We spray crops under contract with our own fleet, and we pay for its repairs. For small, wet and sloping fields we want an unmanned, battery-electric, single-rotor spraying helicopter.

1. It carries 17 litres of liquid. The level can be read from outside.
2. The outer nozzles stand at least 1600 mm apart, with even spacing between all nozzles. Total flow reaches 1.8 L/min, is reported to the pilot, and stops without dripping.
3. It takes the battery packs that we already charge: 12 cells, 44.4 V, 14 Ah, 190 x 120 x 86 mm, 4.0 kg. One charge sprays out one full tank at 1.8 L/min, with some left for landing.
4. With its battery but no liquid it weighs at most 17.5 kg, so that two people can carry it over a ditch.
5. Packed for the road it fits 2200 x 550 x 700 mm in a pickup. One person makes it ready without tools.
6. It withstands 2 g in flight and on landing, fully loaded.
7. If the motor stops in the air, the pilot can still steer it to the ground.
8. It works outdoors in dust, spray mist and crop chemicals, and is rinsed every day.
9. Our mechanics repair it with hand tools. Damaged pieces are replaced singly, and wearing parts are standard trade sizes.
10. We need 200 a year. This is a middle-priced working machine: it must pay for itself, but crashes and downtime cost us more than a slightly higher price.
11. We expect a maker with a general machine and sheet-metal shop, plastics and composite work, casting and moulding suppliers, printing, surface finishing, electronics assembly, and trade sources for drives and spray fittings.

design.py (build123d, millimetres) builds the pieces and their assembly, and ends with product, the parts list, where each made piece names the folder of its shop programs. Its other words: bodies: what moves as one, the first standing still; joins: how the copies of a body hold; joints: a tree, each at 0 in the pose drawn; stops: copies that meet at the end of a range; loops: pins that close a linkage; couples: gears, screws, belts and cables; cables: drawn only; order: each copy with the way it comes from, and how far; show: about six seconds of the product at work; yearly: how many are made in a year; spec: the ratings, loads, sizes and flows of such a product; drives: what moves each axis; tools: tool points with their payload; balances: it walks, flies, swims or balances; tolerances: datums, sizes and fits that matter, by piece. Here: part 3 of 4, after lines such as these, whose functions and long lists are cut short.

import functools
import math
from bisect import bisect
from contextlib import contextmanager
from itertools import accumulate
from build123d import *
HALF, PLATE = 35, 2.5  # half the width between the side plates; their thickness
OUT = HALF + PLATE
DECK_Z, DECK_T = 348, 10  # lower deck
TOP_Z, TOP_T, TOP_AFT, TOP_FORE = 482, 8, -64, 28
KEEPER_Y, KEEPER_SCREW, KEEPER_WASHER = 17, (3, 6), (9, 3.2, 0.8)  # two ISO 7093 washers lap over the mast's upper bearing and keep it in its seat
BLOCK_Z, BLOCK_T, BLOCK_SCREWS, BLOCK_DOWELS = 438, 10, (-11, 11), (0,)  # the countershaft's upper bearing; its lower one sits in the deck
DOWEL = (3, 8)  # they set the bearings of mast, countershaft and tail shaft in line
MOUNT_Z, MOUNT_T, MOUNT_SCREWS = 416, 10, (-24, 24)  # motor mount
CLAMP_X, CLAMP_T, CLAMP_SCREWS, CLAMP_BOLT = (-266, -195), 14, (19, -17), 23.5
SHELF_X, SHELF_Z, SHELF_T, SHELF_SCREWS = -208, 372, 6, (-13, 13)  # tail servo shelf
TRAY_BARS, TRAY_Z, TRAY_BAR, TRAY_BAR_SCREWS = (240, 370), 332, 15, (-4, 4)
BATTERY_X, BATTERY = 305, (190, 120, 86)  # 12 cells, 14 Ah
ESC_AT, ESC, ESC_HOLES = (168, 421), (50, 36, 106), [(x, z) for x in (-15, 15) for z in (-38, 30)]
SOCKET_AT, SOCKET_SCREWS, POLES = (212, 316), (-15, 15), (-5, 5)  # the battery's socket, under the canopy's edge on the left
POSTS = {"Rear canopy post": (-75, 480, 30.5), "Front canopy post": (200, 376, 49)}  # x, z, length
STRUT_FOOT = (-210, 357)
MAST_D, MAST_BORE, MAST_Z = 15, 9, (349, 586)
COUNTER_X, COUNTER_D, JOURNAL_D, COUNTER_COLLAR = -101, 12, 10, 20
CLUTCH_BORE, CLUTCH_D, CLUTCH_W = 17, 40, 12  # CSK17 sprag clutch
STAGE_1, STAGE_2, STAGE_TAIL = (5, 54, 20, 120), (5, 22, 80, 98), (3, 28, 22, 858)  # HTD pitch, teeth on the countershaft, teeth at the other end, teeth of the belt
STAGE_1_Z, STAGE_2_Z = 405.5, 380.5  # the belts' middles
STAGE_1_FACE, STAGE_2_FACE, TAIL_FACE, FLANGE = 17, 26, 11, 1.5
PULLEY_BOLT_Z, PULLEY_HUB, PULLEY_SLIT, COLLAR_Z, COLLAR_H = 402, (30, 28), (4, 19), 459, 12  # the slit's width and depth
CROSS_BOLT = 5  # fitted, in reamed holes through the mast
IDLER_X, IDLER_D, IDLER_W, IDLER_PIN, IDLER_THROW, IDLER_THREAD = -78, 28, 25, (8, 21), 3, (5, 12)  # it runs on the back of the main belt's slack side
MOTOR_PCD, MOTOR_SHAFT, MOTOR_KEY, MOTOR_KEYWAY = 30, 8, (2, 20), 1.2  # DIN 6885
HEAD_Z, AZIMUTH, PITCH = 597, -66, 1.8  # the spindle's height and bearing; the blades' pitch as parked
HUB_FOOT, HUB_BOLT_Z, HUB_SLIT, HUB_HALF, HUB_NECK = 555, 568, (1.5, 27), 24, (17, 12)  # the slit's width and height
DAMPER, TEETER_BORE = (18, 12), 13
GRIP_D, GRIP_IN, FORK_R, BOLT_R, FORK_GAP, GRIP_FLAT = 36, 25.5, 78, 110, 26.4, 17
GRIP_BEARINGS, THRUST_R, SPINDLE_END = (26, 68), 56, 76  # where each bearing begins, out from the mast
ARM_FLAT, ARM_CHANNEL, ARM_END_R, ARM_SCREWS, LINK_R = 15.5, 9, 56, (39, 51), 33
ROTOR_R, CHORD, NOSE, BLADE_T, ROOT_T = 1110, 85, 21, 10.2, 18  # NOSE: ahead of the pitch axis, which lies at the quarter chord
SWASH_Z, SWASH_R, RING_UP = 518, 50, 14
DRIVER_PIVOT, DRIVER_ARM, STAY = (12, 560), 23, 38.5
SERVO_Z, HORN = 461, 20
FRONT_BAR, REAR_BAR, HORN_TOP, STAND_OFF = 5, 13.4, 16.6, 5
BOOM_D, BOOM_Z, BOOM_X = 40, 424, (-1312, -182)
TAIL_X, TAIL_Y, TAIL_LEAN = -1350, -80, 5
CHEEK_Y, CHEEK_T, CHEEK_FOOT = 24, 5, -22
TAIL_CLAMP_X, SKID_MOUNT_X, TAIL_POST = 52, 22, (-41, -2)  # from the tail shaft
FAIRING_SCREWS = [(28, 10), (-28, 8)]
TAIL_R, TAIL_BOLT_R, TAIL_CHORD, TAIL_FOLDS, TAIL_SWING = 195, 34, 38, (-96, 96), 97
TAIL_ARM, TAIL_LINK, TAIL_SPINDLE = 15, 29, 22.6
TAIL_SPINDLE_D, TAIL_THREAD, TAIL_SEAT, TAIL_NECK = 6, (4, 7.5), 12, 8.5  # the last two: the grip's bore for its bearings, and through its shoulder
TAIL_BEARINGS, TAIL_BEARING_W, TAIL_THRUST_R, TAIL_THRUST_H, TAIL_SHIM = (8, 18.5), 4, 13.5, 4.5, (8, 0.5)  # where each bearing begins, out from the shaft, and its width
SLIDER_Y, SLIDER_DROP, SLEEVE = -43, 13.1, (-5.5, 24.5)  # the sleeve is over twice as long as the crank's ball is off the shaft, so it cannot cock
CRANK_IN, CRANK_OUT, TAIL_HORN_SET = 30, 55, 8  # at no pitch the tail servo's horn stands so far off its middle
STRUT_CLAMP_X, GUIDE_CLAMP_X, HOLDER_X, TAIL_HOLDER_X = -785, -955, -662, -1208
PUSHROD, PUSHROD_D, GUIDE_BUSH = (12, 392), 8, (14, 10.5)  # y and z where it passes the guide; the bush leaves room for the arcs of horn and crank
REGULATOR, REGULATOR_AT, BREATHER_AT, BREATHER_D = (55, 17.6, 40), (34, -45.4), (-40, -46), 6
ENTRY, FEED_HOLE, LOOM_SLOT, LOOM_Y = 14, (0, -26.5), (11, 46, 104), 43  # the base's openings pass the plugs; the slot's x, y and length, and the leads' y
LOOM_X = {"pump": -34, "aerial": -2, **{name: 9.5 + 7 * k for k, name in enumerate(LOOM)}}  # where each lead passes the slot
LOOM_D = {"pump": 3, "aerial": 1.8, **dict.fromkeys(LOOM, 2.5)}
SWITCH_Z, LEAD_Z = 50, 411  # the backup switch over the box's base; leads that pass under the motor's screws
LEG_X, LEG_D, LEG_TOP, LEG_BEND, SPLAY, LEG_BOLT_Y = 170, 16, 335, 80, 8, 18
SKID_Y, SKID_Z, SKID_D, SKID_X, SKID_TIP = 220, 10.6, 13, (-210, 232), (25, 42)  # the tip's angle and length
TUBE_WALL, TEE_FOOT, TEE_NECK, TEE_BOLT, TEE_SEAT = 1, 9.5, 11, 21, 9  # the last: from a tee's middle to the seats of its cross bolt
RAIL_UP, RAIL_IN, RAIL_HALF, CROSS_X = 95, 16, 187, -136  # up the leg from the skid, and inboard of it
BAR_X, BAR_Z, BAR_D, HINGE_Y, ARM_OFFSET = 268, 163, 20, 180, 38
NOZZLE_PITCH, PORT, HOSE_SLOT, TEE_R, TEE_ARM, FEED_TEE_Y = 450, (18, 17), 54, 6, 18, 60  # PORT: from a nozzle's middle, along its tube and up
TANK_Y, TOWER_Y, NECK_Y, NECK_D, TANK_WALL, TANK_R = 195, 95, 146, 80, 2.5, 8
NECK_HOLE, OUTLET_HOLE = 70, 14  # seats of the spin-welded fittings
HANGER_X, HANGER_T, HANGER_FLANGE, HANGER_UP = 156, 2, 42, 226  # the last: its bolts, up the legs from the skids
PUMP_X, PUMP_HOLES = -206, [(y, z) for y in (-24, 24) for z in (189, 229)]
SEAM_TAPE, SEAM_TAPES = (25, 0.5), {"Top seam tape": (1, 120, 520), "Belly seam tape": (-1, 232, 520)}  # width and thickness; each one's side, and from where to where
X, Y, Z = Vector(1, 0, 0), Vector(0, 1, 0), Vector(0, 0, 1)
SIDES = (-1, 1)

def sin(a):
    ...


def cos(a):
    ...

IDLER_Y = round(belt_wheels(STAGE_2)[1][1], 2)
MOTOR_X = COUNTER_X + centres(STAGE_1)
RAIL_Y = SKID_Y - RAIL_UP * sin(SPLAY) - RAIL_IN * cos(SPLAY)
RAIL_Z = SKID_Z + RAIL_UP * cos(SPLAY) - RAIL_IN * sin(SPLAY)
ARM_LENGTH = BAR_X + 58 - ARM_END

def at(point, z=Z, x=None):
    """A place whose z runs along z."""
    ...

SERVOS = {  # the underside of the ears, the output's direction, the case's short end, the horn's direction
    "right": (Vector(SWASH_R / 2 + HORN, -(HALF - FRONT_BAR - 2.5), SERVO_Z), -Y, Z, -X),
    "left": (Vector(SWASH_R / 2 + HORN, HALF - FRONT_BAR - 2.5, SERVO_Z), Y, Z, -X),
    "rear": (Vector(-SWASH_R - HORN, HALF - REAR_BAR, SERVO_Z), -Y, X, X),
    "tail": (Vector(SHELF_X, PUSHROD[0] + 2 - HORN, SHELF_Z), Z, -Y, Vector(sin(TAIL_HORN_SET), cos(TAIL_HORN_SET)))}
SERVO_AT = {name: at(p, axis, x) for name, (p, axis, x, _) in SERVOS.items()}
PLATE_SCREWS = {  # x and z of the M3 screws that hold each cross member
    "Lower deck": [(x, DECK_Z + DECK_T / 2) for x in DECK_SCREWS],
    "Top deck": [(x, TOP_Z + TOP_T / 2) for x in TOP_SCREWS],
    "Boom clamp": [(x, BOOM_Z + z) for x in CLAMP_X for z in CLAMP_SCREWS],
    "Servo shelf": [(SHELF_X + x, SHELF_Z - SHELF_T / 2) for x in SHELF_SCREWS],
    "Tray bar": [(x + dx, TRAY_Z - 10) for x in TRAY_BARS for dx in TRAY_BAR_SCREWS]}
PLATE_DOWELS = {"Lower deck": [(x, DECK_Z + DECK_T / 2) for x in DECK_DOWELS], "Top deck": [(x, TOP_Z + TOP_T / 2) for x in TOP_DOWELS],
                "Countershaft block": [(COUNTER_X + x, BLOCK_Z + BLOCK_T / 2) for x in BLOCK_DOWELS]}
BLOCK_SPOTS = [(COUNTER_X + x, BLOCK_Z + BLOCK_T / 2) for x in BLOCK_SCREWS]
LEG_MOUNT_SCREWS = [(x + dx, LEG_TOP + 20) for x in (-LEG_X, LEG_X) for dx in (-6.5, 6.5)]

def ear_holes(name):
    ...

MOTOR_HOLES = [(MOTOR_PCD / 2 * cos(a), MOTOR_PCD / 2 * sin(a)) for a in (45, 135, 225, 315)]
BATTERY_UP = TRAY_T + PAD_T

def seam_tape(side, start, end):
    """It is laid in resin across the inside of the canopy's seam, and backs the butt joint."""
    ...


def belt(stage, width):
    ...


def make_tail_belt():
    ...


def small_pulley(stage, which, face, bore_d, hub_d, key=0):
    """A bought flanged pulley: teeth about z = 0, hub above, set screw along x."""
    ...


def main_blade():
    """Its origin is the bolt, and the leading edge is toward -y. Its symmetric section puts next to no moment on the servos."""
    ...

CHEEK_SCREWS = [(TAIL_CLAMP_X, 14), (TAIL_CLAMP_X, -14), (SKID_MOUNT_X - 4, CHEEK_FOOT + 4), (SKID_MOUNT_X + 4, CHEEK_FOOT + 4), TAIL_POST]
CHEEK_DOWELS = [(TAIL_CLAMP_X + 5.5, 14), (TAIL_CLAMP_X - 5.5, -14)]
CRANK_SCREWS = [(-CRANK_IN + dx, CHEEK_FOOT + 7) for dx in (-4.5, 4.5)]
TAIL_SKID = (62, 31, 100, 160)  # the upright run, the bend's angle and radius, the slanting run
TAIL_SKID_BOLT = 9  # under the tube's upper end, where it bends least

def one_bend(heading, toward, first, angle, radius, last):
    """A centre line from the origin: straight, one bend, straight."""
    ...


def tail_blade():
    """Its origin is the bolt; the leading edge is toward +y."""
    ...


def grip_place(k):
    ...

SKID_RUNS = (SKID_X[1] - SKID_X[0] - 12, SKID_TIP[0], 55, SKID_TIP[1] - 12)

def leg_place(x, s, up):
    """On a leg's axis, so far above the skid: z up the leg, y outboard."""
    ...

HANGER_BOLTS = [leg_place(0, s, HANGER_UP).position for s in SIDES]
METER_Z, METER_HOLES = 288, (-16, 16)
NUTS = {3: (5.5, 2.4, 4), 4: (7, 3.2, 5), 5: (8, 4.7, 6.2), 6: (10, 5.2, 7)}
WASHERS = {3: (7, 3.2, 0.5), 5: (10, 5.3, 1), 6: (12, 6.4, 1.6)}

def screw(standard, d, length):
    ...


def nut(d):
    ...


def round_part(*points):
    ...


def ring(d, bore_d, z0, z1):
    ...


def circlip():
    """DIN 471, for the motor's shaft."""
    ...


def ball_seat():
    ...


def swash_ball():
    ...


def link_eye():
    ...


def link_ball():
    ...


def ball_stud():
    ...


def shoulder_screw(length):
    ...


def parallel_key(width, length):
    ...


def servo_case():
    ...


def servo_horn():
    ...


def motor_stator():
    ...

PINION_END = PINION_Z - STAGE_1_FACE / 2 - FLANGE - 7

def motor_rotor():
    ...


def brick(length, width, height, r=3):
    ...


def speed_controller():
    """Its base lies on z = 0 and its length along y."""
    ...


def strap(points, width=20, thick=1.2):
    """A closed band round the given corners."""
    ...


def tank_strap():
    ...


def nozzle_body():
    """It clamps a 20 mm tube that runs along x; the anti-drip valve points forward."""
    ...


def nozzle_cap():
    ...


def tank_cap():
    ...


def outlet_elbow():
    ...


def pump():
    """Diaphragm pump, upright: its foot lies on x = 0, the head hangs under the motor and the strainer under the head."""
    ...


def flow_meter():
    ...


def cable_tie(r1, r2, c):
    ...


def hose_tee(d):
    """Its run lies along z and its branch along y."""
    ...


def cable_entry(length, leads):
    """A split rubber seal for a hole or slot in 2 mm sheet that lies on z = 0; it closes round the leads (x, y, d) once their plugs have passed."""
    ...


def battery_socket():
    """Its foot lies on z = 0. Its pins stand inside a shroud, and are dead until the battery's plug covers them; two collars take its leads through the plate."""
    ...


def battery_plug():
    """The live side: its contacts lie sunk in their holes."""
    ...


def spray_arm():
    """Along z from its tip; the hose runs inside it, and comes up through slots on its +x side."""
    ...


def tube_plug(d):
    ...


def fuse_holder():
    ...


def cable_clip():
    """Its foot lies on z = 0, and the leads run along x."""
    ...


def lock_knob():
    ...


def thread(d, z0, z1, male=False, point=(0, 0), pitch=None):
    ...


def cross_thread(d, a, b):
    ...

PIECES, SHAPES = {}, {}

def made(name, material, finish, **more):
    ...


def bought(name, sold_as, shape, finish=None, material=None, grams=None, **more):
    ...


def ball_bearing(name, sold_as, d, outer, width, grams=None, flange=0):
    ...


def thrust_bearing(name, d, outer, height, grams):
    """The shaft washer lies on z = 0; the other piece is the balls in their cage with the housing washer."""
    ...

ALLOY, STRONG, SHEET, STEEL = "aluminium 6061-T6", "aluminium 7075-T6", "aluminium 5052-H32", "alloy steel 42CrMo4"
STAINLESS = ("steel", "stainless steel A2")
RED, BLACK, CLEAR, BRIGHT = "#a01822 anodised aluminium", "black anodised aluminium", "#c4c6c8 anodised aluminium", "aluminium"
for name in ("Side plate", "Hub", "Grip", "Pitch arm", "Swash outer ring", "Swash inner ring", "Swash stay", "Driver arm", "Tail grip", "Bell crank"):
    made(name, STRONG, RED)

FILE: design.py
for name in ("Lower deck", "Top deck", "Countershaft block", "Motor mount", "Strut clamp", "Guide clamp", "Tail clamp", "Tail cheek", "Crank bracket", "Pitch yoke", "Slider ring"):
    made(name, ALLOY, RED)
made("Spray bracket", ALLOY, "#d0505c anodised aluminium")
for name in ("Boom clamp", "Servo shelf", "Main pulley", "Clutch pulley", "Box base", "Pump bracket", "Skid mount"):
    made(name, ALLOY, BLACK)
for name in ("Tank hanger", "Battery tray"):
    made(name, SHEET, BLACK)
for name in ("Leg mount", "Front servo bar", "Rear servo bar", "Tray bar", "Rear canopy post", "Front canopy post", "Mast collar", "Mast spacer", "Blade bush", "Driver knuckle",
             "Tail post", "Pump post", "Tail skid", "Strut end", "Leg", "Skid", "Tee", "Rail", "Cross tube", "Rail clamp", "Hinge base", "Knuckle"):
    made(name, ALLOY, CLEAR)
for name in ("Countershaft", "Spindle", "Spindle washer", "Bearing spacer"):
    made(name, STEEL, "steel")
for name in ("Mast", "Tail shaft"):
    made(name, "hardened shaft steel", "steel")
made("Tail hub", STEEL, "blackened steel")
for name in ("Damper washer", "Idler stud"):
    made(name, "stainless steel 303", "steel")
made("Lock washer", "stainless steel 304", "steel")
for name in ("Tail link", "Pushrod bush"):
    made(name, "acetal (POM)", "black plastic")
made("Slider sleeve", "brass C360", "brass")
made("Canopy right", "ASA", "white paint")
made("Canopy left", "ASA", "white paint")
made("Fairing right", "PA12", "#0a7fd6 paint")
made("Fairing left", "PA12", "#0a7fd6 paint")
made("Box cover", "PA12", "#d8d6da plastic")
made("Tank", "HDPE", "#e6dcdc plastic")
made("Blade holder", "foam", "#d03448 foam")
made("Tail blade holder", "foam", "black foam")
made("Battery pad", "foam", "black foam")
made("Lip pad", "foam", "black foam")
made("Box gasket", "foam", "black foam")  # closed-cell
made("Power board", "FR4", "green")
made("Flight board", "FR4", "green")

ball_bearing("Bearing 6902", "BEARING 6902", 15, 28, 7)
ball_bearing("Bearing 6000", "BEARING 6000", 10, 26, 8)
ball_bearing("Bearing 6806", "ball bearing 6806-2RS, 30 x 42 x 7", 30, 42, 7, 25)
ball_bearing("Bearing F696", "flanged ball bearing F696-2RS, 6 x 15 x 5", 6, 15, 5, 4.3, 1.2)
ball_bearing("Bearing MR126", "ball bearing MR126-2RS, 6 x 12 x 4", TAIL_SPINDLE_D, TAIL_SEAT, TAIL_BEARING_W, 1.7)
ball_bearing("Bearing MR148", "ball bearing MR148-2RS, 8 x 14 x 4", 8, 14, 4, 2.1)
thrust_bearing("51102", 15, 28, 9, 23)
thrust_bearing("51100", 10, 24, 9, 20)
thrust_bearing("F6-12M", TAIL_SPINDLE_D, TAIL_SEAT, TAIL_THRUST_H, 2.2)
bought("Tail shim", "shim ring {} x {} x {}".format(TAIL_SPINDLE_D, *TAIL_SHIM), lambda: ring(TAIL_SHIM[0], TAIL_SPINDLE_D + 0.1, 0, TAIL_SHIM[1]), *STAINLESS, 0.1)
bought("Sprag clutch", "one-way clutch with ball bearing CSK17, 17 x 40 x 12, 30 N m", lambda: ring(CLUTCH_D, CLUTCH_BORE, 0, CLUTCH_W), "steel", "bearing steel", 70)  # it takes 9 N m rated and 13 at the peak
IDLER = f"smooth belt idler {IDLER_D} x {IDLER_W} with two sealed ball bearings, bore {IDLER_PIN[0]}"
bought("Idler sleeve", IDLER, lambda: ring(12, IDLER_PIN[0], 0.5, 0.5 + IDLER_PIN[1]), "steel", "bearing steel", 8)
bought("Idler roller", IDLER, lambda: round_part((6.02, 0), (IDLER_D / 2, 0), (IDLER_D / 2, IDLER_W), (11, IDLER_W), (11, IDLER_PIN[1]), (6.02, IDLER_PIN[1])), BRIGHT, "aluminium and bearing steel", 36)
# Both pairs of blades come from a blade maker, matched in weight; their mass lies at the quarter chord, and their carbon skins are stiff in twist, against flutter.
bought("Main blade", f"carbon fibre helicopter main blade {ROTOR_R - BOLT_R} x {CHORD}, symmetric, balanced at 25 % chord, root {ROOT_T} with 12 mm hole, for 1500 rpm", main_blade, "white paint", "carbon fibre and epoxy", 450)
bought("Tail blade", f"carbon fibre helicopter tail blade {TAIL_R - TAIL_BOLT_R} x {TAIL_CHORD}, symmetric, bushed root for M3, for 7000 rpm", tail_blade, "#3c3e42 plastic", "carbon fibre and epoxy", 15)
bought("Swash ball", "spherical plain bearing GE15C, 15 x 26 x 12", swash_ball, "chrome", "bearing steel", 13)  # its bore is honed 0.04 over the mast, to slide
bought("Swash ball seat", "spherical plain bearing GE15C, 15 x 26 x 12", ball_seat, "steel", "steel, PTFE lined", 12)
bought("Damper", f"polyurethane head damper 90 Shore A, for a 10 mm spindle in an {DAMPER[0]} x {DAMPER[1]} seat", lambda: ring(DAMPER[0] + 0.2, 9.7, -DAMPER[1], 0.3), "black rubber", "polyurethane rubber", 2.6)
LINK = "metal ball link M3, ball 7 with stand-off"
bought("Link eye", LINK, link_eye, BLACK, "aluminium, PTFE lined", 1.1, threads=[cross_thread(3, (17, 0, 0), (7, 0, 0))])
bought("Link ball", LINK, link_ball, "chrome", "stainless steel", 1.1)
bought("Ball stud", "ball stud M3, ball 5", ball_stud, "steel", "stainless steel", 1.2, threads=[thread(3, 9, 13.5, True)])
for n in (3, 6, 10):
    bought(f"Shoulder screw 4x{n}", f"low-head shoulder screw 4 x {n}, M3", functools.partial(shoulder_screw, n), "steel", "stainless steel", 1, threads=[thread(3, -n, -n - 4.5, True)])
bought("Set screw", "ISO4026 M4x5", lambda: ring(4, 0, -5, 0))
bought("Collar pin", "slotted spring pin ISO 8752 4 x 26, heavy duty, 11.2 kN", lambda: ring(4, 2.4, 0, 26), "blackened steel", "spring steel", 1.6)
bought("Mast seal", "V-ring seal V-28A, FKM, for a 28 mm shaft", lambda: round_part((14, 0), (18, 0), (18, 3.6), (16.4, 4.2), (18.8, 6), (17.8, 6), (15.4, 4.2), (14, 4.2)), "black rubber", "FKM rubber", 3.3, flexible=True)
bought("Stop pin", "ISO2338 3x18", lambda: ring(3, 0, 0, 18))
bought("Dowel", f"ISO2338 {DOWEL[0]}x{DOWEL[1]}", lambda: round_part((0, 0), (1.2, 0), (1.5, 0.3), (1.5, DOWEL[1] - 0.3), (1.2, DOWEL[1]), (0, DOWEL[1])))
for d, (outer, hole, thick) in WASHERS.items():
    bought(f"Washer M{d}", f"ISO7089 M{d}", functools.partial(ring, outer, hole, 0, thick))
bought("Keeper washer", "large washer ISO7093 M{0}, {1} x {3}".format(KEEPER_SCREW[0], *KEEPER_WASHER), lambda: ring(*KEEPER_WASHER[:2], 0, KEEPER_WASHER[2]), *STAINLESS, 0.35)
bought("Keeper screw with thread lock", "ISO7380 M{}x{}".format(*KEEPER_SCREW), lambda: screw("ISO7380", *KEEPER_SCREW), *STAINLESS)
bought("Insert", "INSERT M3x6", lambda: ring(4, 3, -6, 0))
bought("Key", "parallel key DIN 6885 A 4 x 4 x 20", lambda: parallel_key(4, 20), "steel", "steel C45", 2.4)
bought("Motor key", "parallel key DIN 6885 A {0} x {0} x {1}".format(*MOTOR_KEY), lambda: parallel_key(*MOTOR_KEY), "steel", "steel C45", 0.6)
bought("Circlip", f"circlip DIN 471 {MOTOR_SHAFT} x 0.8", circlip, "blackened steel", "spring steel", 0.2, flexible=True)
for d in NUTS:
    bought(f"Lock nut M{d}", f"ISO10511 M{d}", functools.partial(nut, d), *STAINLESS)
MOTOR = "brushless outrunner motor 4540, 360 KV, 12S, 5 kW, shaft 8 with keyway and circlip groove"
bought("Motor stator", MOTOR, motor_stator, "aluminium", "aluminium, copper and electrical steel", 390, threads=[thread(4, 0, 8, point=p) for p in MOTOR_HOLES])
bought("Motor rotor", MOTOR, motor_rotor, RED, "steel and magnets", 260)
bought("Speed controller", "brushless speed controller 200 A, 12S, with governor, signal lead with JST XH plug", speed_controller, BLACK, "aluminium case", 330, threads=[thread(3, 0, 7, point=p) for p in ESC_HOLES])
bought("Battery", "lithium polymer battery 12S 44.4 V 14 Ah with protection and thermistor", lambda: brick(*BATTERY, 6), "#26282c plastic", "lithium polymer cells", 4000)
for name, sold_as, grams in (("Servo", "4 N m, 0.13 s", 72), ("Tail servo", "1.8 N m, 0.06 s", 62)):
    sold_as = f"waterproof digital servo, standard size, metal gears, 7.4 V, {sold_as}, lead with JST VH plug"
    bought(f"{name} case", sold_as, servo_case, "black plastic", "aluminium and PA6", grams)
    bought(f"{name} output", sold_as, lambda: round_part((0, 3.6), (2.95, 3.6), (2.95, 15.4), (1.5, 15.4), (1.5, 9), (0, 9)), "steel", "steel", 2, threads=[thread(3, 15.4, 9)])
bought("Servo horn", "aluminium servo horn, 25 teeth, 20 mm", servo_horn, RED, "aluminium", 2.5, threads=[thread(3, HORN_TOP - 3, HORN_TOP, point=(HORN, 0))])
SMALL_PULLEYS = {"Motor pinion": (STAGE_1, 1, STAGE_1_FACE, MOTOR_SHAFT, 19, MOTOR_KEY[0]), "Counter pulley": (STAGE_2, 0, STAGE_2_FACE, COUNTER_D, 23, 4),
                 "Tail drive pulley": (STAGE_TAIL, 0, TAIL_FACE, COUNTER_D, 22), "Tail pulley": (STAGE_TAIL, 1, TAIL_FACE, 8, 18)}
for name, (stage, which, face, d, hub, *key) in SMALL_PULLEYS.items():
    z = face / 2 + (5 if stage[0] == 5 else 4.5)
    bought(name, f"timing pulley HTD {stage[0]}M, {stage[1 + which]} teeth, {2 * round(face / 2) - 1 if face > 20 else face - 2} mm belt, bore {d}" + " with keyway" * len(key), functools.partial(small_pulley, stage, which, face, d, hub, *key),
           *(("steel", "steel C45") if name == "Motor pinion" else (BRIGHT, "aluminium 6061")), threads=[cross_thread(4, (d / 2, 0, z), (hub / 2, 0, z))])
# Both drive belts are of the high-power class, with aramid or carbon cords, which carries three times what a plain HTD belt does.
bought("Motor belt", "high-power timing belt HTD 5M, 15 wide, endless, 600 long, 6 kW on 20 teeth at 12800 rpm", lambda: belt(STAGE_1, 15), "black rubber", "rubber", 31, flexible=True)
bought("Main belt", "high-power timing belt HTD 5M, 25 wide, endless, 490 long, 6 kW on 22 teeth at 4700 rpm", lambda: belt(STAGE_2, 25), "black rubber", "rubber", 41, flexible=True)
bought("Tail belt", "timing belt HTD 3M, 9 wide, endless, 2574 long", make_tail_belt, "black rubber", "rubber", 52, flexible=True)
bought("Grommet", "canopy grommet 3 x 8 x 12, 8 long", lambda: round_part((1.55, 0), (6, 0), (6, 2.7), (3.9, 2.7), (3.9, 6.6), (6, 6.6), (6, 8), (1.55, 8)), "black rubber", "rubber", 0.5)
for name, run in SEAM_TAPES.items():
    bought(name, f"woven glass-fibre tape {SEAM_TAPE[0]} wide, cut to length", functools.partial(seam_tape, *run), "#e6e6dc fabric", "glass-fibre fabric", 6, flexible=True)
bought("Thumb screw", "knurled thumb screw M3 x 14", lambda: round_part((0, -14), (1.5, -14), (1.5, 0), (5, 0), (5, 3), (0, 3)), "steel", "stainless steel", 2.4, threads=[thread(3, 0, -14, True)])
bought("Battery strap", "hook and loop cinch strap with buckle, 20 x 600", lambda: strap([(-50, 0), (50, 0), *[(s * BATTERY[1] / 2, BATTERY_UP + z) for s in (1, -1) for z in (0, BATTERY[2])[::s]]]), "black fabric", "fabric", 13, flexible=True)
bought("Tank strap", "hook and loop strap 20 x 900", tank_strap, "black fabric", "fabric", 17, flexible=True)
bought("Hanger spacer", "anodised aluminium round spacer M4 x 4, plain, outside 8", lambda: ring(8, 4.3, 0, 4), CLEAR, "aluminium", 0.4)
bought("Board standoff", "hexagon standoff M3 x 10, tapped through", lambda: ring(5.5, 3, 0, 10), "brass", "brass", 1.4, threads=[thread(3, 0, 10)])
bought("Board damper", "rubber buffer mount 8 x 10 M3, two tapped holes", lambda: round_part((1.5, 0), (4, 0), (4, 10), (1.5, 10), (1.5, 5.4), (0, 5.4), (0, 4.6), (1.5, 4.6)), "black rubber", "rubber", 1.5, threads=[thread(3, 0, 4.6), thread(3, 5.4, 10)])
bought("Radio", "2.4 GHz receiver and telemetry module, 5 V", lambda: brick(46, 28, 13), "black plastic", "ABS case", 22)
bought("Backup battery", "lithium polymer battery 2S 7.4 V 0.8 Ah, 30 C, with protection and thermistor", lambda: brick(56, 30, 14), "#2050a0 plastic", "lithium polymer cells", 44)
bought("Servo regulator", "servo regulator 12S to 7.4 V, 25 A (50 A peak), with switch input and an isolated backup battery input that takes over only when the main supply fails",
       lambda: brick(*REGULATOR, 2), BLACK, "aluminium case", 74)
bought("Breather", f"push-in membrane vent plug for a {BREATHER_D} mm hole in 2 mm sheet",
       lambda: round_part((0, -2), (5, -2), (5, 0), (BREATHER_D / 2, 0), (BREATHER_D / 2, 2), (4, 2), (BREATHER_D / 2, 4), (0, 4)), "black rubber", "rubber", 0.3)
bought("Satellite receiver", "GNSS receiver with I2C compass, 5 V, M4 stud, six-core lead", lambda: round_part((0, -6), (2, -6), (2, 0), (28, 0), (31, 3), (31, 9), (25, 14), (0, 15)), "#b8b4b4 plastic", "ASA case", 36, threads=[thread(4, 0, -6, True)])
bought("Aerial", "2.4 GHz stub aerial, push-in mount", lambda: round_part((0, -8), (3, -8), (3, 0), (5, 0), (5, 10), (3.6, 14), (3.2, 30), (0, 31)), "#c01c20 plastic", "TPE", 6)
bought("Nozzle body", "spray nozzle body for 20 mm tube, two 6 mm push-in ports, anti-drip valve, FKM seals", nozzle_body, "black plastic", "PP", 32, threads=[thread(3, -0.6, -5, point=(0, 15.5))])
bought("Nozzle cap", "bayonet nozzle cap with 120 degree flat fan tip, ISO size 01, 0.4 L/min at 3 bar", nozzle_cap, "#e8b410 plastic", "acetal", 6)
bought("Filler neck", "spin-weld filler neck M80x3 for a 70 mm hole",
       lambda: round_part((31, -TANK_WALL), (NECK_HOLE / 2, -TANK_WALL), (NECK_HOLE / 2, 0), (41, 0), (41, 2), (NECK_D / 2, 2), (NECK_D / 2, 26), (35, 26), (31, 22)),
       "#e6dcdc plastic", "HDPE", 24, threads=[thread(NECK_D, 2, 26, True, pitch=3)])
bought("Outlet nipple", "spin-weld nipple M20x2.5 for a 14 mm hole",
       lambda: round_part((4.5, TANK_WALL), (OUTLET_HOLE / 2, TANK_WALL), (OUTLET_HOLE / 2, 0), (14, 0), (14, -3), (10, -3), (10, -14), (4.5, -14)),
       "#e6dcdc plastic", "HDPE", 5, threads=[thread(20, -14, -3, True, pitch=2.5)])
bought("Tank cap", "vented tank cap M80x3 with FKM gasket", tank_cap, "#ece6e6 plastic", "HDPE", 42, threads=[thread(NECK_D, 0, 24, pitch=3)])
bought("Tank outlet", "swivel elbow M20x2.5 to 8 mm push-in port, FKM seals", outlet_elbow, "black plastic", "PP", 7, threads=[thread(20, 0, 11, pitch=2.5)])
bought("Pump", "diaphragm pump 12 V 25 W, 2.6 L/min, 4.8 bar, with inlet strainer and 8 mm push-in ports", pump, "#4a1420 plastic", "PP head, steel motor", 270)
bought("Flow meter", "turbine flow meter 0.3 to 3 L/min, 5 V, push-in ports 8 and 6 mm", flow_meter, "black plastic", "acetal", 18)
bought("Lock knob", "star knob 32, M6x20 stud with locking patch, DIN 6336", lock_knob, BRIGHT, "aluminium, stainless stud", 22, threads=[thread(6, 0, -20, True)])
bought("Spray arm", f"carbon fibre tube 20 x 18, {ARM_LENGTH} long, with three slots", spray_arm, "#161618 plastic", "carbon fibre", 72)
for name, d in (("Suction tee", 8), ("Feed tee", 6)):
    bought(name, f"push-in tee for {d} mm hose, FKM seals", functools.partial(hose_tee, d), "#1c2a78 plastic", "PBT", 6)
bought("Level sensor", "capacitive tank-empty sensor for 8 mm hose, 5 V", lambda: ring(2 * TEE_R, 8.2, -15, 15), "black plastic", "ABS case", 6)
bought("Boom tie", "nylon cable tie 3.6 x 200", lambda: cable_tie(BOOM_D / 2, 2.6, BOOM_D / 2 + 1.6), "black plastic", "PA66", 0.7, flexible=True)
bought("Bar tie", "nylon cable tie 3.6 x 140", lambda: cable_tie(BAR_D / 2, TEE_R, BAR_D / 2 + TEE_R), "black plastic", "PA66", 0.5, flexible=True)
bought("Cross tube tie", "nylon cable tie 3.6 x 100", lambda: cable_tie(LEG_D / 2, TEE_R, LEG_D / 2 + TEE_R), "black plastic", "PA66", 0.4, flexible=True)
bought("Feed grommet", f"split cable entry seal for a {ENTRY} mm hole in 2 mm sheet, one lead, IP54", lambda: cable_entry(ENTRY, [(0, 0, 3.5)]), "black rubber", "rubber", 1)
bought("Loom grommet", f"split cable entry seal for a {LOOM_SLOT[2]} x {ENTRY} slot in 2 mm sheet, ten leads, IP54",
       lambda: cable_entry(LOOM_SLOT[2], [(x - LOOM_SLOT[0], LOOM_Y - LOOM_SLOT[1], LOOM_D[name]) for name, x in LOOM_X.items()]), "black rubber", "rubber", 8)
bought("Battery socket", "anti-spark power socket with shrouded pins, 200 A, panel mount", battery_socket, "#e8b410 plastic", "PA66, gilded copper", 34, threads=[thread(3, 0, 7, point=(x, 0)) for x in SOCKET_SCREWS])
bought("Fuse holder", "sealed fuse holder with 7.5 A 58 V mini blade fuse, panel mount", fuse_holder, "black plastic", "PA66", 10, threads=[thread(3, 0, 7, point=(x, 0)) for x in SOCKET_SCREWS])
bought("Backup switch", "sealed touch switch with charging contacts, for a 12 mm hole", lambda: round_part((0, -20), (6, -20), (6, 0), (7.5, 0), (7.5, 1), (6, 1.5), (0, 1.5)), "black plastic", "PA66", 7)
bought("Cable clip", "self-adhesive flat cable clip 19 x 10", cable_clip, "black plastic", "PA66", 0.8)
bought("Battery plug", "anti-spark angled power plug with sunk contacts, 200 A", battery_plug, "#e8b410 plastic", "PA66, gilded copper", 22)
bought("Port plug", "blanking plug for a 6 mm push-in port", lambda: round_part((0, -7), (3, -7), (3, 0), (4.5, 0), (4.5, 2), (0, 2)), "black plastic", "PBT", 0.4)
for name, d, grams in (("Skid plug", SKID_D, 0.6), ("Tail skid plug", 10, 0.4), ("Tube plug", BAR_D, 1.5)):
    bought(name, f"ribbed plug for {d} x 1 tube", functools.partial(tube_plug, d), "black plastic", "LDPE", grams)


def carbon_tube(name, d, bore_d, length):
    bought(name, f"carbon fibre tube {d} x {bore_d}, {length:.0f} long", lambda: ring(d, bore_d, 0, length), "#161618 plastic", "carbon fibre", round(math.pi / 4 * (d * d - bore_d * bore_d) * length * 0.00155))


@functools.cache
def piece(name):
    return SHAPES[name]()


# ---------------------------------------------------------------- where each copy goes, in the order of assembly
PLACES, BODIES, JOINS, STEPS, JOINTS, LOOPS = {}, {"frame": []}, [], [[]], [], []


def copy(name, place, body="frame", **joins):
    """One more copy of a piece; joins such as press="Mast-1" name what it is joined to."""
    PLACES.setdefault(name, []).append(place)
    this = f"{name}-{len(PLACES[name])}"
    BODIES.setdefault(body, []).append(this)
    for kind, others in joins.items():
        JOINS.extend([this, other, kind] for other in ([others] if isinstance(others, str) else others))
    return this


def put(way, *copies, travel=80):
    """way: the side that they come from, a list of straight moves out of their place, or a word for what has no way in."""
    how = {"in_place": way} if isinstance(way, str) else {"path": way} if isinstance(way, list) else {} if way is None else {"from": Vector(way).normalized(), "travel": travel}
    STEPS[-1].append({"put": list(copies), **how})


def fit(name, place, way, body="frame", travel=80, **joins):
    this = copy(name, place, body, **joins)
    put(way, this, travel=travel)
    return this


@contextmanager
def group(name, way, travel=80):
    """What is built aside first, and then goes in as one."""
    STEPS.append([])
    yield
    steps = STEPS.pop()
    STEPS[-1].append({"group": name, "steps": steps})
    put(way, "@" + name, travel=travel)


def spot(place, *point):
    return (place * Pos(*point)).position


def way_of(place, direction):
    return spot(place, *direction) - place.position

def screws(size, points, out, body="frame", button=False, strong=False):
    """Screws whose heads bear at the points and are driven from the side that out points to.
    Cap screws from M4 up and strong ones are class 12.9, all others stainless; each that has no lock nut gets medium threadlocker, except in plastic."""
    d, length = map(int, size[1:].split("x"))
    name, standard = (f"Button screw {size}", "ISO7380") if button else (f"Cap screw {size}", "ISO4762")
    bought(name, f"{standard} {size}", functools.partial(screw, standard, d, length), *(("blackened steel", "alloy steel, class 12.9") if strong else STAINLESS if button or d == 3 else ()))
    put(out, *[copy(name, at(p, out), body) for p in points], travel=length + 2)


def bolts(size, points, out, grip, body="frame", button=False):
    """Screws with lock nuts on the far side."""
    screws(size, points, out, body, button)
    put(-out, *[copy(f"Lock nut {size[:2]}", at(Vector(p) - out * grip, -out), body) for p in points], travel=int(size[3:]) - grip + 0.5)


def fitted_bolt(d, length, point, out, grip, body):
    """Its ground shank runs right through what it carries, so that no thread lies in shear; the thread begins in the washer."""
    name, shank, far = f"Fitted bolt M{d}x{length}", math.ceil(grip), Vector(point) - out * grip
    bought(name, f"socket head fitted bolt M{d} x {length}, class 12.9, ground shank {d} h6 x {shank}", functools.partial(screw, "ISO4762", d, length), "blackened steel", "alloy steel, class 12.9",
           threads=[thread(d, -shank, -length, True)])
    fit(name, at(point, out), out, body, length + 2)
    fit(f"Washer M{d}", at(far, -out), -out, body, length - grip + 0.5)
    fit(f"Lock nut M{d}", at(far - out * WASHERS[d][2], -out), -out, body, length - grip + 0.5)


def dowels(points, out, member):
    put(out, *[copy("Dowel", at(p, -out), press=member) for p in points], travel=DOWEL[1] + 2)


def bearing(name, place, way, inner, outer, travel=30):
    """inner and outer: each ring's body, its seat and, if it isn't pressed, its join."""
    rings = [copy(f"Bearing {name} {ring}", place, body, **{how[0] if how else "press": seat}) for ring, (body, seat, *how) in (("inner", inner), ("outer", outer))]
    put(way, *rings, travel=travel)
    return rings


def thrust(name, place, way, shaft, housing, travel=60):
    put(way, copy(f"Thrust {name} shaft washer", place, shaft), copy(f"Thrust {name} housing washer", place, housing), travel=travel)


def joint(name, kind, on, moves, point, axis, limits=None, **more):
    JOINTS.append({"name": name, "type": kind, "on": on, "moves": moves, "at": Vector(point), "axis": Vector(axis), **({"range": limits} if limits else {}), **more})


def ball_link(place, toward, body, ball_body, travel=14):
    """A ball link whose ball's bore lies along the z of place, screwed on from the side away from toward."""
    along, axis = (toward - place.position).normalized(), way_of(place, Z)
    eye = copy("Link eye", at(place.position, axis - along * axis.dot(along), along), body)
    put(-along, eye, copy("Link ball", place, ball_body), travel=travel)


def rod(length, place, way, body, **joins):
    bought(f"Rod M3x{length}", f"ROD M3x{length}", lambda: ring(3, 0, -length, 0))
    return fit(f"Rod M3x{length}", place, way, body, **joins)


def linkage(name, length, a, a_body, b, b_body, way):
    """A threaded rod with a ball link at each end."""
    along = (b.position - a.position).normalized()
    with group(name, way, 30):
        rod(length, at((a.position + b.position + along * length) / 2, along), None, name)
        ball_link(a, b.position, name, a_body)
        ball_link(b, a.position, name, b_body)
    joint(name, "ball", a_body, name, a.position, along, [-60, 60])
    LOOPS.append({"between": [name, b_body], "type": "ball", "at": b.position, "axis": way_of(b, Z)})


def ball_screw(place, body, size="M3x14"):
    screws(size, [spot(place, 0, 0, 3)], way_of(place, Z), body, True)


def set_screw(place, radius, z, body):
    fit("Set screw", place * at((radius + 4.5, 0, z), X), way_of(place, X), body, 8)


def servo(name, way):
    kind = "Tail servo" if name == "tail" else "Servo"
    put(way, copy(f"{kind} case", SERVO_AT[name]), copy(f"{kind} output", SERVO_AT[name], f"{name} horn"))


def horn(name):
    point, axis, _, arm = SERVOS[name]
    fit("Servo horn", at(point, axis, arm), axis, f"{name} horn", 6)
    screws("M3x6", [point + axis * HORN_TOP], axis, f"{name} horn", True)
    return at(point + arm * HORN + axis * (HORN_TOP + STAND_OFF), axis)


def on_plate(points, s):
    return [Vector(x, s * OUT, z) for x, z in points]


def side_screws(member):
    """The left plate's screws of one cross member."""
    screws("M3x8", on_plate(PLATE_SCREWS[member], 1), Y)


def side_dowelled(member, s):
    dowels(on_plate(PLATE_DOWELS[member], s), s * Y, f"{member}-1")


def swash_servo(name, s):
    holes, bar = ear_holes(name), REAR_BAR if name == "rear" else FRONT_BAR
    put(-s * Y, *[copy("Rear servo bar" if name == "rear" else "Front servo bar", at(((a.X + b.X) / 2, s * HALF, (a.Z + b.Z) / 2), -s * Y, SERVOS[name][2])) for a, b in (holes[:2], holes[2:])])
    servo(name, -s * Y)
    bolts("M3x25" if name == "rear" else "M3x16", on_plate([(p.X, p.Z) for p in holes], s), s * Y, PLATE + bar + 2.5, button=True)


def side_plate(s):
    fit("Side plate", at((0, s * HALF + (s + 1) / 2 * PLATE, 0), -Y, X), None)
    swash_servo("left" if s > 0 else "right", s)
    for name, (x, z, _) in POSTS.items():
        fit(name, at((x, s * OUT, z), s * Y), s * Y)
        screws("M3x8", [(x, s * HALF, z)], -s * Y, button=True)


# Mast and countershaft stand on the lower deck. Each endless belt is laid on while the shafts that it encloses still have a free end.
DECK_TOP = DECK_Z + DECK_T
fit("Lower deck", Pos(0, 0, DECK_Z), None)
bearing("6902", Pos(0, 0, DECK_TOP - 7), Z, ("rotor", "Mast-1"), ("frame", "Lower deck-1"))
bearing("6000", Pos(COUNTER_X, 0, DECK_TOP - 8), Z, ("countershaft", "Countershaft-1"), ("frame", "Lower deck-1"))
with group("mast", Z):
    fit("Mast", Pos(0, 0, MAST_Z[0]), None, "rotor")
    fit("Mast collar", Pos(0, 0, COLLAR_Z), Z, "rotor", 140)
    fit("Collar pin", at((0, -13, COLLAR_Z + COLLAR_H / 2), Y), -Y, "rotor", 30, press="Mast collar-1")
    fit("Main pulley", Pos(0, 0, STAGE_2_Z - STAGE_2_FACE / 2), -Z, "rotor")
    fitted_bolt(CROSS_BOLT, 36, (0, -PULLEY_HUB[1] / 2, PULLEY_BOLT_Z), -Y, PULLEY_HUB[1], "rotor")
    fit("Mast spacer", Pos(0, 0, DECK_TOP), -Z, "rotor")
with group("countershaft", Z):
    fit("Countershaft", Pos(COUNTER_X, 0, DECK_TOP), None, "countershaft")
    fit("Key", at((COUNTER_X - COUNTER_D / 2 + 2.5, 0, STAGE_2_Z), -X, Z), -X, "countershaft", press="Countershaft-1")
    fit("Counter pulley", place := Pos(COUNTER_X, 0, STAGE_2_Z) * Rot(180, 0, 0), -Z, "countershaft")
    set_screw(place, COUNTER_D / 2, STAGE_2_FACE / 2 + 5, "countershaft")
fit("Main belt", Pos(COUNTER_X, 0, STAGE_2_Z), "threaded")
with group("idler", Vector(-1, 2, 0), 40):
    stud = fit("Idler stud", Pos(IDLER_X, IDLER_Y, DECK_TOP), None)
    put(Z, copy("Idler sleeve", place := Pos(IDLER_X, IDLER_Y, STAGE_2_Z - IDLER_W / 2)), copy("Idler roller", place, "idler"), travel=30)
    screws("M5x10", [spot(place, 0, 0, 0.5 + IDLER_PIN[1])], Z, button=True)
screws("M5x16", [(IDLER_X - IDLER_THROW, IDLER_Y, DECK_Z)], -Z)
with group("clutch", Z):
    fit("Clutch pulley", Pos(COUNTER_X, 0, STAGE_1_Z - STAGE_1_FACE / 2), None, "countershaft")
    fit("Sprag clutch", Pos(COUNTER_X, 0, STAGE_1_Z - CLUTCH_W / 2), Z, "countershaft", press=["Clutch pulley-1", "Countershaft-1"])
fit("Tail drive pulley", place := Pos(COUNTER_X, 0, BOOM_Z), Z, "countershaft")
set_screw(place, COUNTER_D / 2, TAIL_FACE / 2 + 4.5, "countershaft")

# The left plate, the motor and the cross members
SOCKET, FUSE = [at((SOCKET_AT[0], s * OUT, SOCKET_AT[1]), s * Y, X) for s in (1, -1)]
with group("left side", Y):
    side_plate(1)
    fit("Speed controller", at((ESC_AT[0], HALF, ESC_AT[1]), -Y, X), -Y)
    screws("M3x8", on_plate([(ESC_AT[0] + x, ESC_AT[1] + z) for x, z in ESC_HOLES], 1), Y)
    fit("Battery socket", SOCKET, Y)
    screws("M3x8", [spot(SOCKET, x, 0, -PLATE) for x in SOCKET_SCREWS], -Y, button=True)
    put(Y, *[copy("Cable clip", at((x, OUT, z), Y, X), glue="Side plate-1") for x, z in ((55, LEAD_Z), (-72, 425))], travel=10)
side_dowelled("Lower deck", 1)
side_screws("Lower deck")
with group("motor", -Y, 120):
    fit("Motor mount", Pos(MOTOR_X, 0, MOUNT_Z), None)
    put(Z, copy("Motor stator", place := Pos(MOTOR_X, 0, MOUNT_Z + MOUNT_T)), copy("Motor rotor", place, "motor"))
    screws("M4x12", [(MOTOR_X + x, y, MOUNT_Z + 5) for x, y in MOTOR_HOLES], -Z)
    fit("Motor key", at((MOTOR_X - MOTOR_SHAFT / 2 + MOTOR_KEYWAY, 0, STAGE_1_Z), -X, Z), -X, "motor", 10, press="Motor rotor-1")
    fit("Motor pinion", pinion := Pos(MOTOR_X, 0, STAGE_1_Z) * Rot(180, 0, 0), -Z, "motor")
    set_screw(pinion, MOTOR_SHAFT / 2, STAGE_1_FACE / 2 + 5, "motor")
    fit("Circlip", place * Pos(0, 0, PINION_END - 0.8), -Z, "motor", 6, snap="Motor rotor-1")
MOUNT_SPOTS = [(MOTOR_X + x, MOUNT_Z + MOUNT_T / 2) for x in MOUNT_SCREWS]
screws("M4x10", on_plate(MOUNT_SPOTS, 1), Y)
fit("Motor belt", Pos(COUNTER_X, 0, STAGE_1_Z), "threaded")
fit("Mast seal", Pos(0, 0, TOP_Z - 8 - 6), Z, "rotor", 130, press="Mast collar-1")
thrust("51102", Pos(0, 0, COLLAR_Z + COLLAR_H), Z, "rotor", "frame", 130)
with group("top deck", Z, 130):
    fit("Top deck", Pos(0, 0, TOP_Z), None)
    bearing("6902", Pos(0, 0, TOP_Z + TOP_T - 7), Z, ("rotor", "Mast-1"), ("frame", "Top deck-1"))
    for name, up in (("Keeper washer", 0), ("Keeper screw with thread lock", KEEPER_WASHER[2])):
        put(Z, *[copy(name, Pos(0, s * KEEPER_Y, TOP_Z + TOP_T + up)) for s in SIDES], travel=KEEPER_SCREW[1] + 2)
side_dowelled("Top deck", 1)
side_screws("Top deck")
put(-Y, *[copy("Leg mount", at((x, 0, LEG_TOP), -Y, X)) for x in (-LEG_X, LEG_X)])
screws("M4x10", on_plate(LEG_MOUNT_SCREWS, 1), Y)
put(-Y, *[copy("Boom clamp", at((x, 0, BOOM_Z), -X, -Y), clamp="Boom-1") for x in CLAMP_X])
side_screws("Boom clamp")
put(-Y, *[copy("Tray bar", Pos(x, 0, TRAY_Z)) for x in TRAY_BARS])
side_screws("Tray bar")

# The boom and the open tail case. The tail belt is drawn through the boom and hung over both shafts; then the upper block and the left cheek shut it in.
CASE = Pos(TAIL_X, 0, BOOM_Z)
SHAFT = at((TAIL_X, 0, BOOM_Z), -Y, (-sin(TAIL_LEAN), 0, cos(TAIL_LEAN)))
TAIL_HEAD = SHAFT * Pos(0, 0, -TAIL_Y)
CRANK = Pos(TAIL_X - CRANK_IN, SLIDER_Y, BOOM_Z + CHEEK_FOOT)
CRANK_BALL = at(spot(CRANK, 0, CRANK_OUT, -5.9 - STAND_OFF), -Z)
carbon_tube("Boom", BOOM_D, BOOM_D - 2, BOOM_X[1] - BOOM_X[0])
fit("Boom", at((BOOM_X[0], 0, BOOM_Z), X), -X, travel=120)
fit("Strut clamp", at((STRUT_CLAMP_X, 0, BOOM_Z), X, Y), -X, travel=560, clamp="Boom-1")
fit("Guide clamp", place := at((GUIDE_CLAMP_X, 0, BOOM_Z), X, Y), -X, travel=400, clamp="Boom-1")
fit("Pushrod bush", place * Pos(PUSHROD[0], PUSHROD[1] - BOOM_Z, 0), X, travel=12, press="Guide clamp-1")
with group("tail case", -X):
    fit("Tail cheek", CASE * at((0, -CHEEK_Y, 0), -Y, X), None)
    bearing("F696", CASE * at((0, 1.2 - CHEEK_Y, 0), -Y), Y, ("tail rotor", "Tail shaft-1"), ("frame", "Tail cheek-1"))
    fit("Crank bracket", CRANK, -Y)
    screws("M3x10", [spot(CASE, x, -CHEEK_Y, z) for x, z in CRANK_SCREWS], Y, button=True)
    fit("Tail clamp", CASE * at((TAIL_CLAMP_X, 0, 0), X, Y), Y, clamp="Boom-1")
    dowels([spot(CASE, x, 1.5 - CHEEK_Y - CHEEK_T, z) for x, z in CHEEK_DOWELS], -Y, "Tail clamp-1")
    fit("Skid mount", CASE * Pos(SKID_MOUNT_X, 0, CHEEK_FOOT), Y)
    fit("Tail post", CASE * at((TAIL_POST[0], -CHEEK_Y, TAIL_POST[1]), Y), Y)
    screws("M3x10", [spot(CASE, x, -CHEEK_Y - CHEEK_T, z) for x, z in CHEEK_SCREWS], -Y, button=True)
    with group("tail shaft", Y, 130):
        fit("Tail shaft", SHAFT, None, "tail rotor")
        fit("Tail pulley", SHAFT, Y, "tail rotor")
        set_screw(SHAFT, 4, TAIL_FACE / 2 + 4.5, "tail rotor")
fit("Tail belt", Pos(COUNTER_X, 0, BOOM_Z), "threaded")
with group("upper block", Z, 60):
    fit("Countershaft block", place := Pos(COUNTER_X, 0, BLOCK_Z), None)
    bearing("6000", place, -Z, ("countershaft", "Countershaft-1"), ("frame", "Countershaft block-1"))
side_dowelled("Countershaft block", 1)
screws("M4x10", on_plate(BLOCK_SPOTS, 1), Y)
with group("left cheek", Y):
    fit("Tail cheek", CASE * at((0, CHEEK_Y + CHEEK_T, 0), -Y, X), None)
    bearing("F696", CASE * at((0, CHEEK_Y - 1.2, 0), Y), -Y, ("tail rotor", "Tail shaft-1"), ("frame", "Tail cheek-2"))
dowels([spot(CASE, x, CHEEK_Y + CHEEK_T - 1.5, z) for x, z in CHEEK_DOWELS], Y, "Tail clamp-1")
screws("M3x10", [spot(CASE, x, CHEEK_Y + CHEEK_T, z) for x, z in CHEEK_SCREWS], Y, button=True)
screws("M3x14", [spot(CASE, TAIL_CLAMP_X, -7, -28.5)], -Y)

# The other servos, and the right plate
swash_servo("rear", 1)
with group("tail servo", -Y):
    fit("Servo shelf", Pos(SHELF_X, 0, SHELF_Z), None)
    servo("tail", Z)
    screws("M3x8", [p + Z * 2.5 for p in ear_holes("tail")], Z)
    TAIL_HORN = horn("tail")
    ball_link(TAIL_HORN, CRANK_BALL.position, "pushrod", "tail horn")
    ball_screw(TAIL_HORN, "tail horn", "M3x12")
side_screws("Servo shelf")
STAY_PIN = horn("rear")
fit("Swash stay", at(STAY_PIN.position, -Y, Z), Z, "rear link", 50)
fit("Shoulder screw 4x10", STAY_PIN * Pos(0, 0, STAND_OFF), -Y, "rear horn", 16)
with group("right side", -Y):
    side_plate(-1)
    fit("Fuse holder", FUSE, -Y)
    screws("M3x8", [spot(FUSE, x, 0, -PLATE) for x in SOCKET_SCREWS], Y, button=True)
    for x, y, z, out in ((55, -OUT, LEAD_Z, -Y), (-70, -HALF, 433, Y)):
        fit("Cable clip", at((x, y, z), out, X), out, travel=10, glue="Side plate-2")
for member in PLATE_DOWELS:
    side_dowelled(member, -1)
screws("M3x8", on_plate([p for ps in PLATE_SCREWS.values() for p in ps], -1), -Y)
screws("M4x10", on_plate(MOUNT_SPOTS + BLOCK_SPOTS + LEG_MOUNT_SCREWS, -1), -Y)
HORNS = {name: horn(name) for name in ("right", "left")}

# Landing gear
for s in SIDES:
    with group(f"{'right' if s < 0 else 'left'} legs", s * Y):
        skid = fit("Skid", Pos(SKID_X[0], s * SKID_Y, SKID_Z), None)
        up = way_of(leg_place(0, s, 0), Z)
        for x in (LEG_X, -LEG_X):
            fit("Tee", leg_place(x, s, 0), -X, travel=x - SKID_X[0] + 20)
        bolts("M3x25", [Vector(x, s * (SKID_Y + TEE_SEAT), SKID_Z) for x in (LEG_X, -LEG_X)], s * Y, 2 * TEE_SEAT, button=True)
        line = Pos(SKID_X[0], s * SKID_Y, SKID_Z) * one_bend(X, Z, *SKID_RUNS)
        for point, way in ((line @ 0, -X), (line @ 1, line % 1)):
            fit("Skid plug", at(point, way), way, travel=10, press=skid)
        for x in (LEG_X, -LEG_X):
            with group(f"leg {x} {s}", up):
                fit("Leg", Pos(x, s * 0.5, LEG_TOP) * Rot(0, 0, 90 - 90 * s), None)
                fit("Rail clamp", leg_place(x, s, RAIL_UP), -up, travel=110)
                bolts("M3x40", [leg_place(x, s, RAIL_UP).position + X * math.copysign(17, x)], X * math.copysign(1, x), 34)
            bolts("M3x22", [spot(leg_place(x, s, TEE_BOLT), 0, 0, 0) + X * math.copysign(LEG_D / 2, x)], X * math.copysign(1, x), LEG_D, button=True)
with group("cross tube", Z, 40):
    fit("Cross tube", Pos(CROSS_X, 0, RAIL_Z), None)
    for s in SIDES:
        fit("Tee", at((CROSS_X, s * RAIL_Y, RAIL_Z), -s * Y, -s * X), s * Y)
    bolts("M3x22", [(CROSS_X - LEG_D / 2, s * (RAIL_Y - TEE_BOLT), RAIL_Z) for s in SIDES], -X, LEG_D, button=True)
for s in SIDES:
    rail = fit("Rail", place := leg_place(0, s, RAIL_UP) * Pos(0, -RAIL_IN, 0), -X, travel=400)
    for way in (X, -X):
        fit("Skid plug", at(place.position + way * RAIL_HALF, way), way, travel=10, press=rail)
    bolts("M3x25", [spot(place, x, 0, 10) for x in (-LEG_X, LEG_X)], way_of(place, Z), 20, button=True)
    bolts("M3x25", [spot(place, s * CROSS_X, 0, TEE_SEAT)], way_of(place, Z), 2 * TEE_SEAT, button=True)
put(Z * -1, *[copy("Tank hanger", Rot(0, 0, a)) for a in (0, 180)], travel=40)
PUMP_FACE = -LEG_X - 14.5
with group("pump", -X):
    fit("Pump bracket", at((PUMP_FACE, 0, 0), X, Y), None)
    fit("Pump", Pos(PUMP_FACE, 0, 0), -X)
    bolts("M3x10", [(PUMP_FACE - 3, y, z) for y, z in PUMP_HOLES[::2]], -X, 5.5)
    put(X, *[copy("Pump post", at((PUMP_FACE + 2.5, y, z), X)) for y, z in PUMP_HOLES[1::2]])
    screws("M3x12", [(PUMP_FACE - 3, y, z) for y, z in PUMP_HOLES[1::2]], -X)
    fit("Flow meter", at((PUMP_FACE, 0, METER_Z), -X, Y), -X)
    bolts("M3x10", [(PUMP_FACE - 2.5, y, METER_Z) for y in METER_HOLES], -X, 5)
bolts("M4x35", [(-HANGER_X, s * LEG_BOLT_Y, LEG_TOP) for s in SIDES], X, 28.5, button=True)
bolts("M4x35", [(HANGER_X, s * LEG_BOLT_Y, LEG_TOP) for s in SIDES], -X, 26, button=True)
screws("M3x8", [(-HANGER_X, y, z) for y, z in PUMP_HOLES[1::2]], X, button=True)
for out in (X, -X):
    put(Z, *[copy("Hanger spacer", at(p + out * (HANGER_X + HANGER_T), out)) for p in HANGER_BOLTS], travel=20)
    bolts("M4x30", [p + out * HANGER_X for p in HANGER_BOLTS], -out, LEG_X + LEG_D / 2 - HANGER_X, button=True)

# Struts, pushrod and tail skid
screws("M3x35", [(x, -CLAMP_BOLT, BOOM_Z - 24) for x in CLAMP_X], -Z)  # the boom slides aft to tension its belt; the right plate's screws in the clamps are tightened after these
screws("M3x14", [(STRUT_CLAMP_X, -7, BOOM_Z - 29)], -Y)
fit("Satellite receiver", Pos(STRUT_CLAMP_X, 0, BOOM_Z + 28), Z)
screws("M3x12", [(GUIDE_CLAMP_X, -27, BOOM_Z + 6)], Z)
fit("Aerial", at((GUIDE_CLAMP_X + 4, 0, BOOM_Z - 78), X), X, press="Guide clamp-1")
for s in SIDES:
    foot, head = at((STRUT_FOOT[0], s * (OUT + STAND_OFF), STRUT_FOOT[1]), s * Y), at((STRUT_CLAMP_X, s * (23 + STAND_OFF), BOOM_Z - 15.5), s * Y)
    along, length = (head.position - foot.position).normalized(), (head.position - foot.position).length - 46
    carbon_tube("Strut", 8, 6, length)
    with group(f"strut {s}", s * Y):
        tube = fit("Strut", at(foot.position + along * 23, along), None)
        for end, other, out in ((foot, head, -along), (head, foot, along)):
            fit("Strut end", at(end.position - out * 23, out), out, glue=tube)
            ball_link(end, other.position, "frame", "frame")
    ball_screw(head, "frame")
    bolts("M3x16", [spot(foot, 0, 0, 3)], s * Y, 3 + STAND_OFF + PLATE, button=True)
along, length = (CRANK_BALL.position - TAIL_HORN.position).normalized(), (CRANK_BALL.position - TAIL_HORN.position).length - 46
carbon_tube("Pushrod", PUSHROD_D, PUSHROD_D - 2, length)  # it buckles at 118 N with no guide; the servo's peak is 90
with group("pushrod", along, 1160):
    tube = fit("Pushrod", at(TAIL_HORN.position + along * 23, along), None, "pushrod")
    for end, out in ((TAIL_HORN, -along), (CRANK_BALL, along)):
        fit("Strut end", at(end.position - out * 23, out), out, "pushrod", 24, glue=tube)
skid = fit("Tail skid", place := CASE * Pos(SKID_MOUNT_X, 0, CHEEK_FOOT + 4), -Z)
bolts("M3x22", [spot(place, -7.5, 0, -TAIL_SKID_BOLT)], -X, 15, button=True)
line = place * one_bend(-Z, -X, *TAIL_SKID)
fit("Tail skid plug", at(line @ 1, line % 1), line % 1, travel=10, press=skid)

# Tail rotor
SLIDER = SHAFT * Pos(0, 0, -SLIDER_Y)
with group("slider", -Y):
    fit("Slider ring", at(SLIDER.position, -Y, X), None, "slider ring")
    bearing("MR148", SLIDER * Pos(0, 0, -2), -Y, ("slider", "Slider sleeve-1"), ("slider ring", "Slider ring-1", "glue"))
    fit("Slider sleeve", SLIDER, Y, "slider")
    fit("Pitch yoke", TAIL_HEAD * Pos(0, 0, -TAIL_LINK), -Y, "slider", press="Slider sleeve-1")
with group("crank", -Z, 30):
    fit("Bell crank", CRANK * Pos(0, 0, -5.9), None, "crank")
    fit("Ball stud", at(SLIDER.position - Z * SLIDER_DROP, -Z), Z, "crank", 20)
fit("Shoulder screw 4x6", CRANK * at((0, 0, -6), -Z), -Z)
ball_link(CRANK_BALL, TAIL_HORN.position, "pushrod", "crank")
ball_screw(CRANK_BALL, "crank")
for s, name in zip(SIDES, ("Fairing right", "Fairing left")):
    fit(name, CASE, s * Y, travel=100)
    screws("M3x8", [spot(CASE, x, s * (CHEEK_Y + CHEEK_T + 3), z) for x, z in FAIRING_SCREWS], s * Y, button=True)
with group("tail head", -Y):
    fit("Tail hub", TAIL_HEAD, None, "tail rotor")
    for k in (0, 1):
        place, body = TAIL_HEAD * Rot(0, 0, 180 * k), f"tail grip {k + 1}"
        out = way_of(place, X)
        with group(body, out):
            grip = fit("Tail grip", place, None, body)
            bearing("MR126", place * at((TAIL_BEARINGS[0], 0, 0), X), -out, ("tail rotor", "Tail hub-1"), (body, grip))
        thrust("F6-12M", place * at((TAIL_THRUST_R + TAIL_THRUST_H, 0, 0), -X), out, "tail rotor", body)
        fit("Tail shim", place * at((TAIL_THRUST_R + TAIL_THRUST_H, 0, 0), X), out, "tail rotor")
        bearing("MR126", place * at((TAIL_BEARINGS[1], 0, 0), X), out, ("tail rotor", "Tail hub-1"), (body, grip, "glue"))
        screws("M4x6", [spot(place, TAIL_SPINDLE, 0, 0)], out, "tail rotor", button=True, strong=True)
set_screw(TAIL_HEAD * Rot(0, 0, 90), 3, 0, "tail rotor")
for k in (0, 1):
    place, grip, link, blade = TAIL_HEAD * Rot(0, 0, 180 * k), f"tail grip {k + 1}", f"tail link {k + 1}", f"tail blade {k + 1}"
    out = way_of(place, X)
    fit("Tail link", place * at((5.1, TAIL_ARM, 0), X, -Z), way_of(place, Y), link, 20)
    fit("Shoulder screw 4x3", place * at((5, TAIL_ARM, 0), -X), -out, grip, 12)
    fit("Shoulder screw 4x3", place * at((8, TAIL_ARM, -TAIL_LINK), X), out, "slider", 12)
    fit("Tail blade", place * Pos(TAIL_BOLT_R, 0, 0) * Rot(0, 0, TAIL_FOLDS[k]), out, blade)
    fitted_bolt(3, 20, spot(place, TAIL_BOLT_R, 0, -7.4), Y, 14.8, grip)
    joint(f"tail pitch {k + 1}", "hinge", "tail rotor", grip, place.position, -out, [-15, 25])
    joint(link, "hinge", grip, link, spot(place, 6.5, TAIL_ARM, 0), out, [-30, 30])
    LOOPS.append({"between": [link, "slider"], "at": spot(place, 6.5, TAIL_ARM, -TAIL_LINK), "axis": out})
    joint(f"tail fold {k + 1}", "hinge", grip, blade, spot(place, TAIL_BOLT_R, 0, 0), -Y, sorted([0, math.copysign(TAIL_SWING, -TAIL_FOLDS[k]) - TAIL_FOLDS[k]]), holds_by=[f"Tail grip-{k + 1}", f"Tail blade-{k + 1}"])

# Swashplate and rotor head
HEAD = Rot(0, 0, AZIMUTH)
SWASH = Pos(0, 0, SWASH_Z)
with group("swashplate", Z):
    fit("Swash outer ring", SWASH, None, "swash outer")
    bearing("6806", SWASH * Pos(0, 0, -3.5), Z, ("swash inner", "Swash inner ring-1", "glue"), ("swash outer", "Swash outer ring-1", "glue"))  # bonded, as the links pull as well as push
    fit("Swash inner ring", SWASH * HEAD, Z, "swash inner")
    put(Z, copy("Swash ball seat", SWASH * Pos(0, 0, 0), "swash inner", press="Swash inner ring-1"), copy("Swash ball", SWASH, "swash ball"))
for name, a in (("right", 300), ("left", 60)):
    out = Vector(cos(a), sin(a))
    top = at(SWASH.position + out * SWASH_R, out)
    linkage(f"{name} link", 40, HORNS[name], f"{name} horn", top, "swash outer", SERVOS[name][1])
    ball_screw(HORNS[name], f"{name} horn", "M3x12")
    ball_screw(top, "swash outer")
top = at(SWASH.position - X * SWASH_R, -X)
rod(20, Pos(top.position - Z * 7.5), Z, "rear link", travel=24)
ball_link(top, STAY_PIN.position, "rear link", "swash outer")
ball_screw(top, "swash outer")
joint("rear link", "hinge", "rear horn", "rear link", STAY_PIN.position, Y, [-60, 60])
LOOPS.append({"between": ["rear link", "swash outer"], "type": "ball", "at": top.position, "axis": X})
with group("head", Z):
    fit("Hub", HEAD * Pos(0, 0, HEAD_Z), None, "rotor")
    fit("Spindle", grip_place(0) * at((0, 0, 0), X), way_of(HEAD, X), "rotor", 120)
    for k in (0, 1):
        place, body = grip_place(k), f"grip {k + 1}"
        out = way_of(place, X)
        fit("Damper", place * at((HUB_HALF, 0, 0), X), out, "rotor")
        fit("Damper washer", place * at((HUB_HALF, 0, 0), X), out, "rotor")
        with group(body, out):
            grip = fit("Grip", place, None, body)
            bearing("6000", place * at((GRIP_BEARINGS[0], 0, 0), X), -out, ("rotor", "Spindle-1"), (body, grip))
            fit("Pitch arm", place, way_of(place, -Y), body)
            screws("M4x14", [spot(place, x, -ARM_FLAT - 7, 0) for x in ARM_SCREWS], way_of(place, -Y), body)
        thrust("51100", place * at((THRUST_R + 9, 0, 0), -X), out, "rotor", body, 80)
        fit("Bearing spacer", place * at((THRUST_R + 9, 0, 0), X), out, "rotor")
        bearing("6000", place * at((GRIP_BEARINGS[1], 0, 0), X), out, ("rotor", "Spindle-1"), (body, grip), 70)
        fit("Spindle washer", place * at((SPINDLE_END, 0, 0), X), out, "rotor")
        screws("M6x16", [spot(place, SPINDLE_END + 3, 0, 0)], out, "rotor")
fitted_bolt(CROSS_BOLT, 42, spot(HEAD, HUB_NECK[0], 0, HUB_BOLT_Z), way_of(HEAD, X), 2 * HUB_NECK[0], "rotor")
for k in (0, 1):
    place, turned_by = grip_place(k), Rot(0, 0, AZIMUTH + 180 * k)
    top, foot = place * at((0, -LINK_R, 0), -X), turned_by * at((0, -LINK_R, SWASH_Z + RING_UP), -Y)
    joint(f"pitch {k + 1}", "hinge", "rotor", f"grip {k + 1}", place.position, way_of(place, -X), [-11 - PITCH, 21 - PITCH])
    linkage(f"pitch link {k + 1}", 50, top, f"grip {k + 1}", foot, "swash inner", way_of(turned_by, -Y))
    ball_screw(top, f"grip {k + 1}")
    ball_screw(foot, "swash inner")
pivot, elbow = spot(HEAD, DRIVER_PIVOT[0], 12, DRIVER_PIVOT[1]), spot(HEAD, DRIVER_PIVOT[0] + DRIVER_ARM, 0, DRIVER_PIVOT[1])
foot, across = HEAD * at((LINK_R, 0, SWASH_Z + RING_UP), X), way_of(HEAD, Y)
down = (foot.position - elbow).normalized()
with group("driver", way_of(HEAD, X), 30):
    fit("Driver knuckle", at(elbow, across, down), None, "driver link")
    rod(25, at(elbow - down * 4, -down), down, "driver link")
    ball_link(foot, elbow, "driver link", "swash inner")
ball_screw(foot, "swash inner")
fit("Driver arm", at(pivot + across * 0.1, across, way_of(HEAD, X)), across, "driver arm", 8)
put(across, copy("Shoulder screw 4x3", at(pivot + across * 3, across), "rotor"), copy("Shoulder screw 4x3", at(elbow + across * 15, across), "driver link"), travel=9)
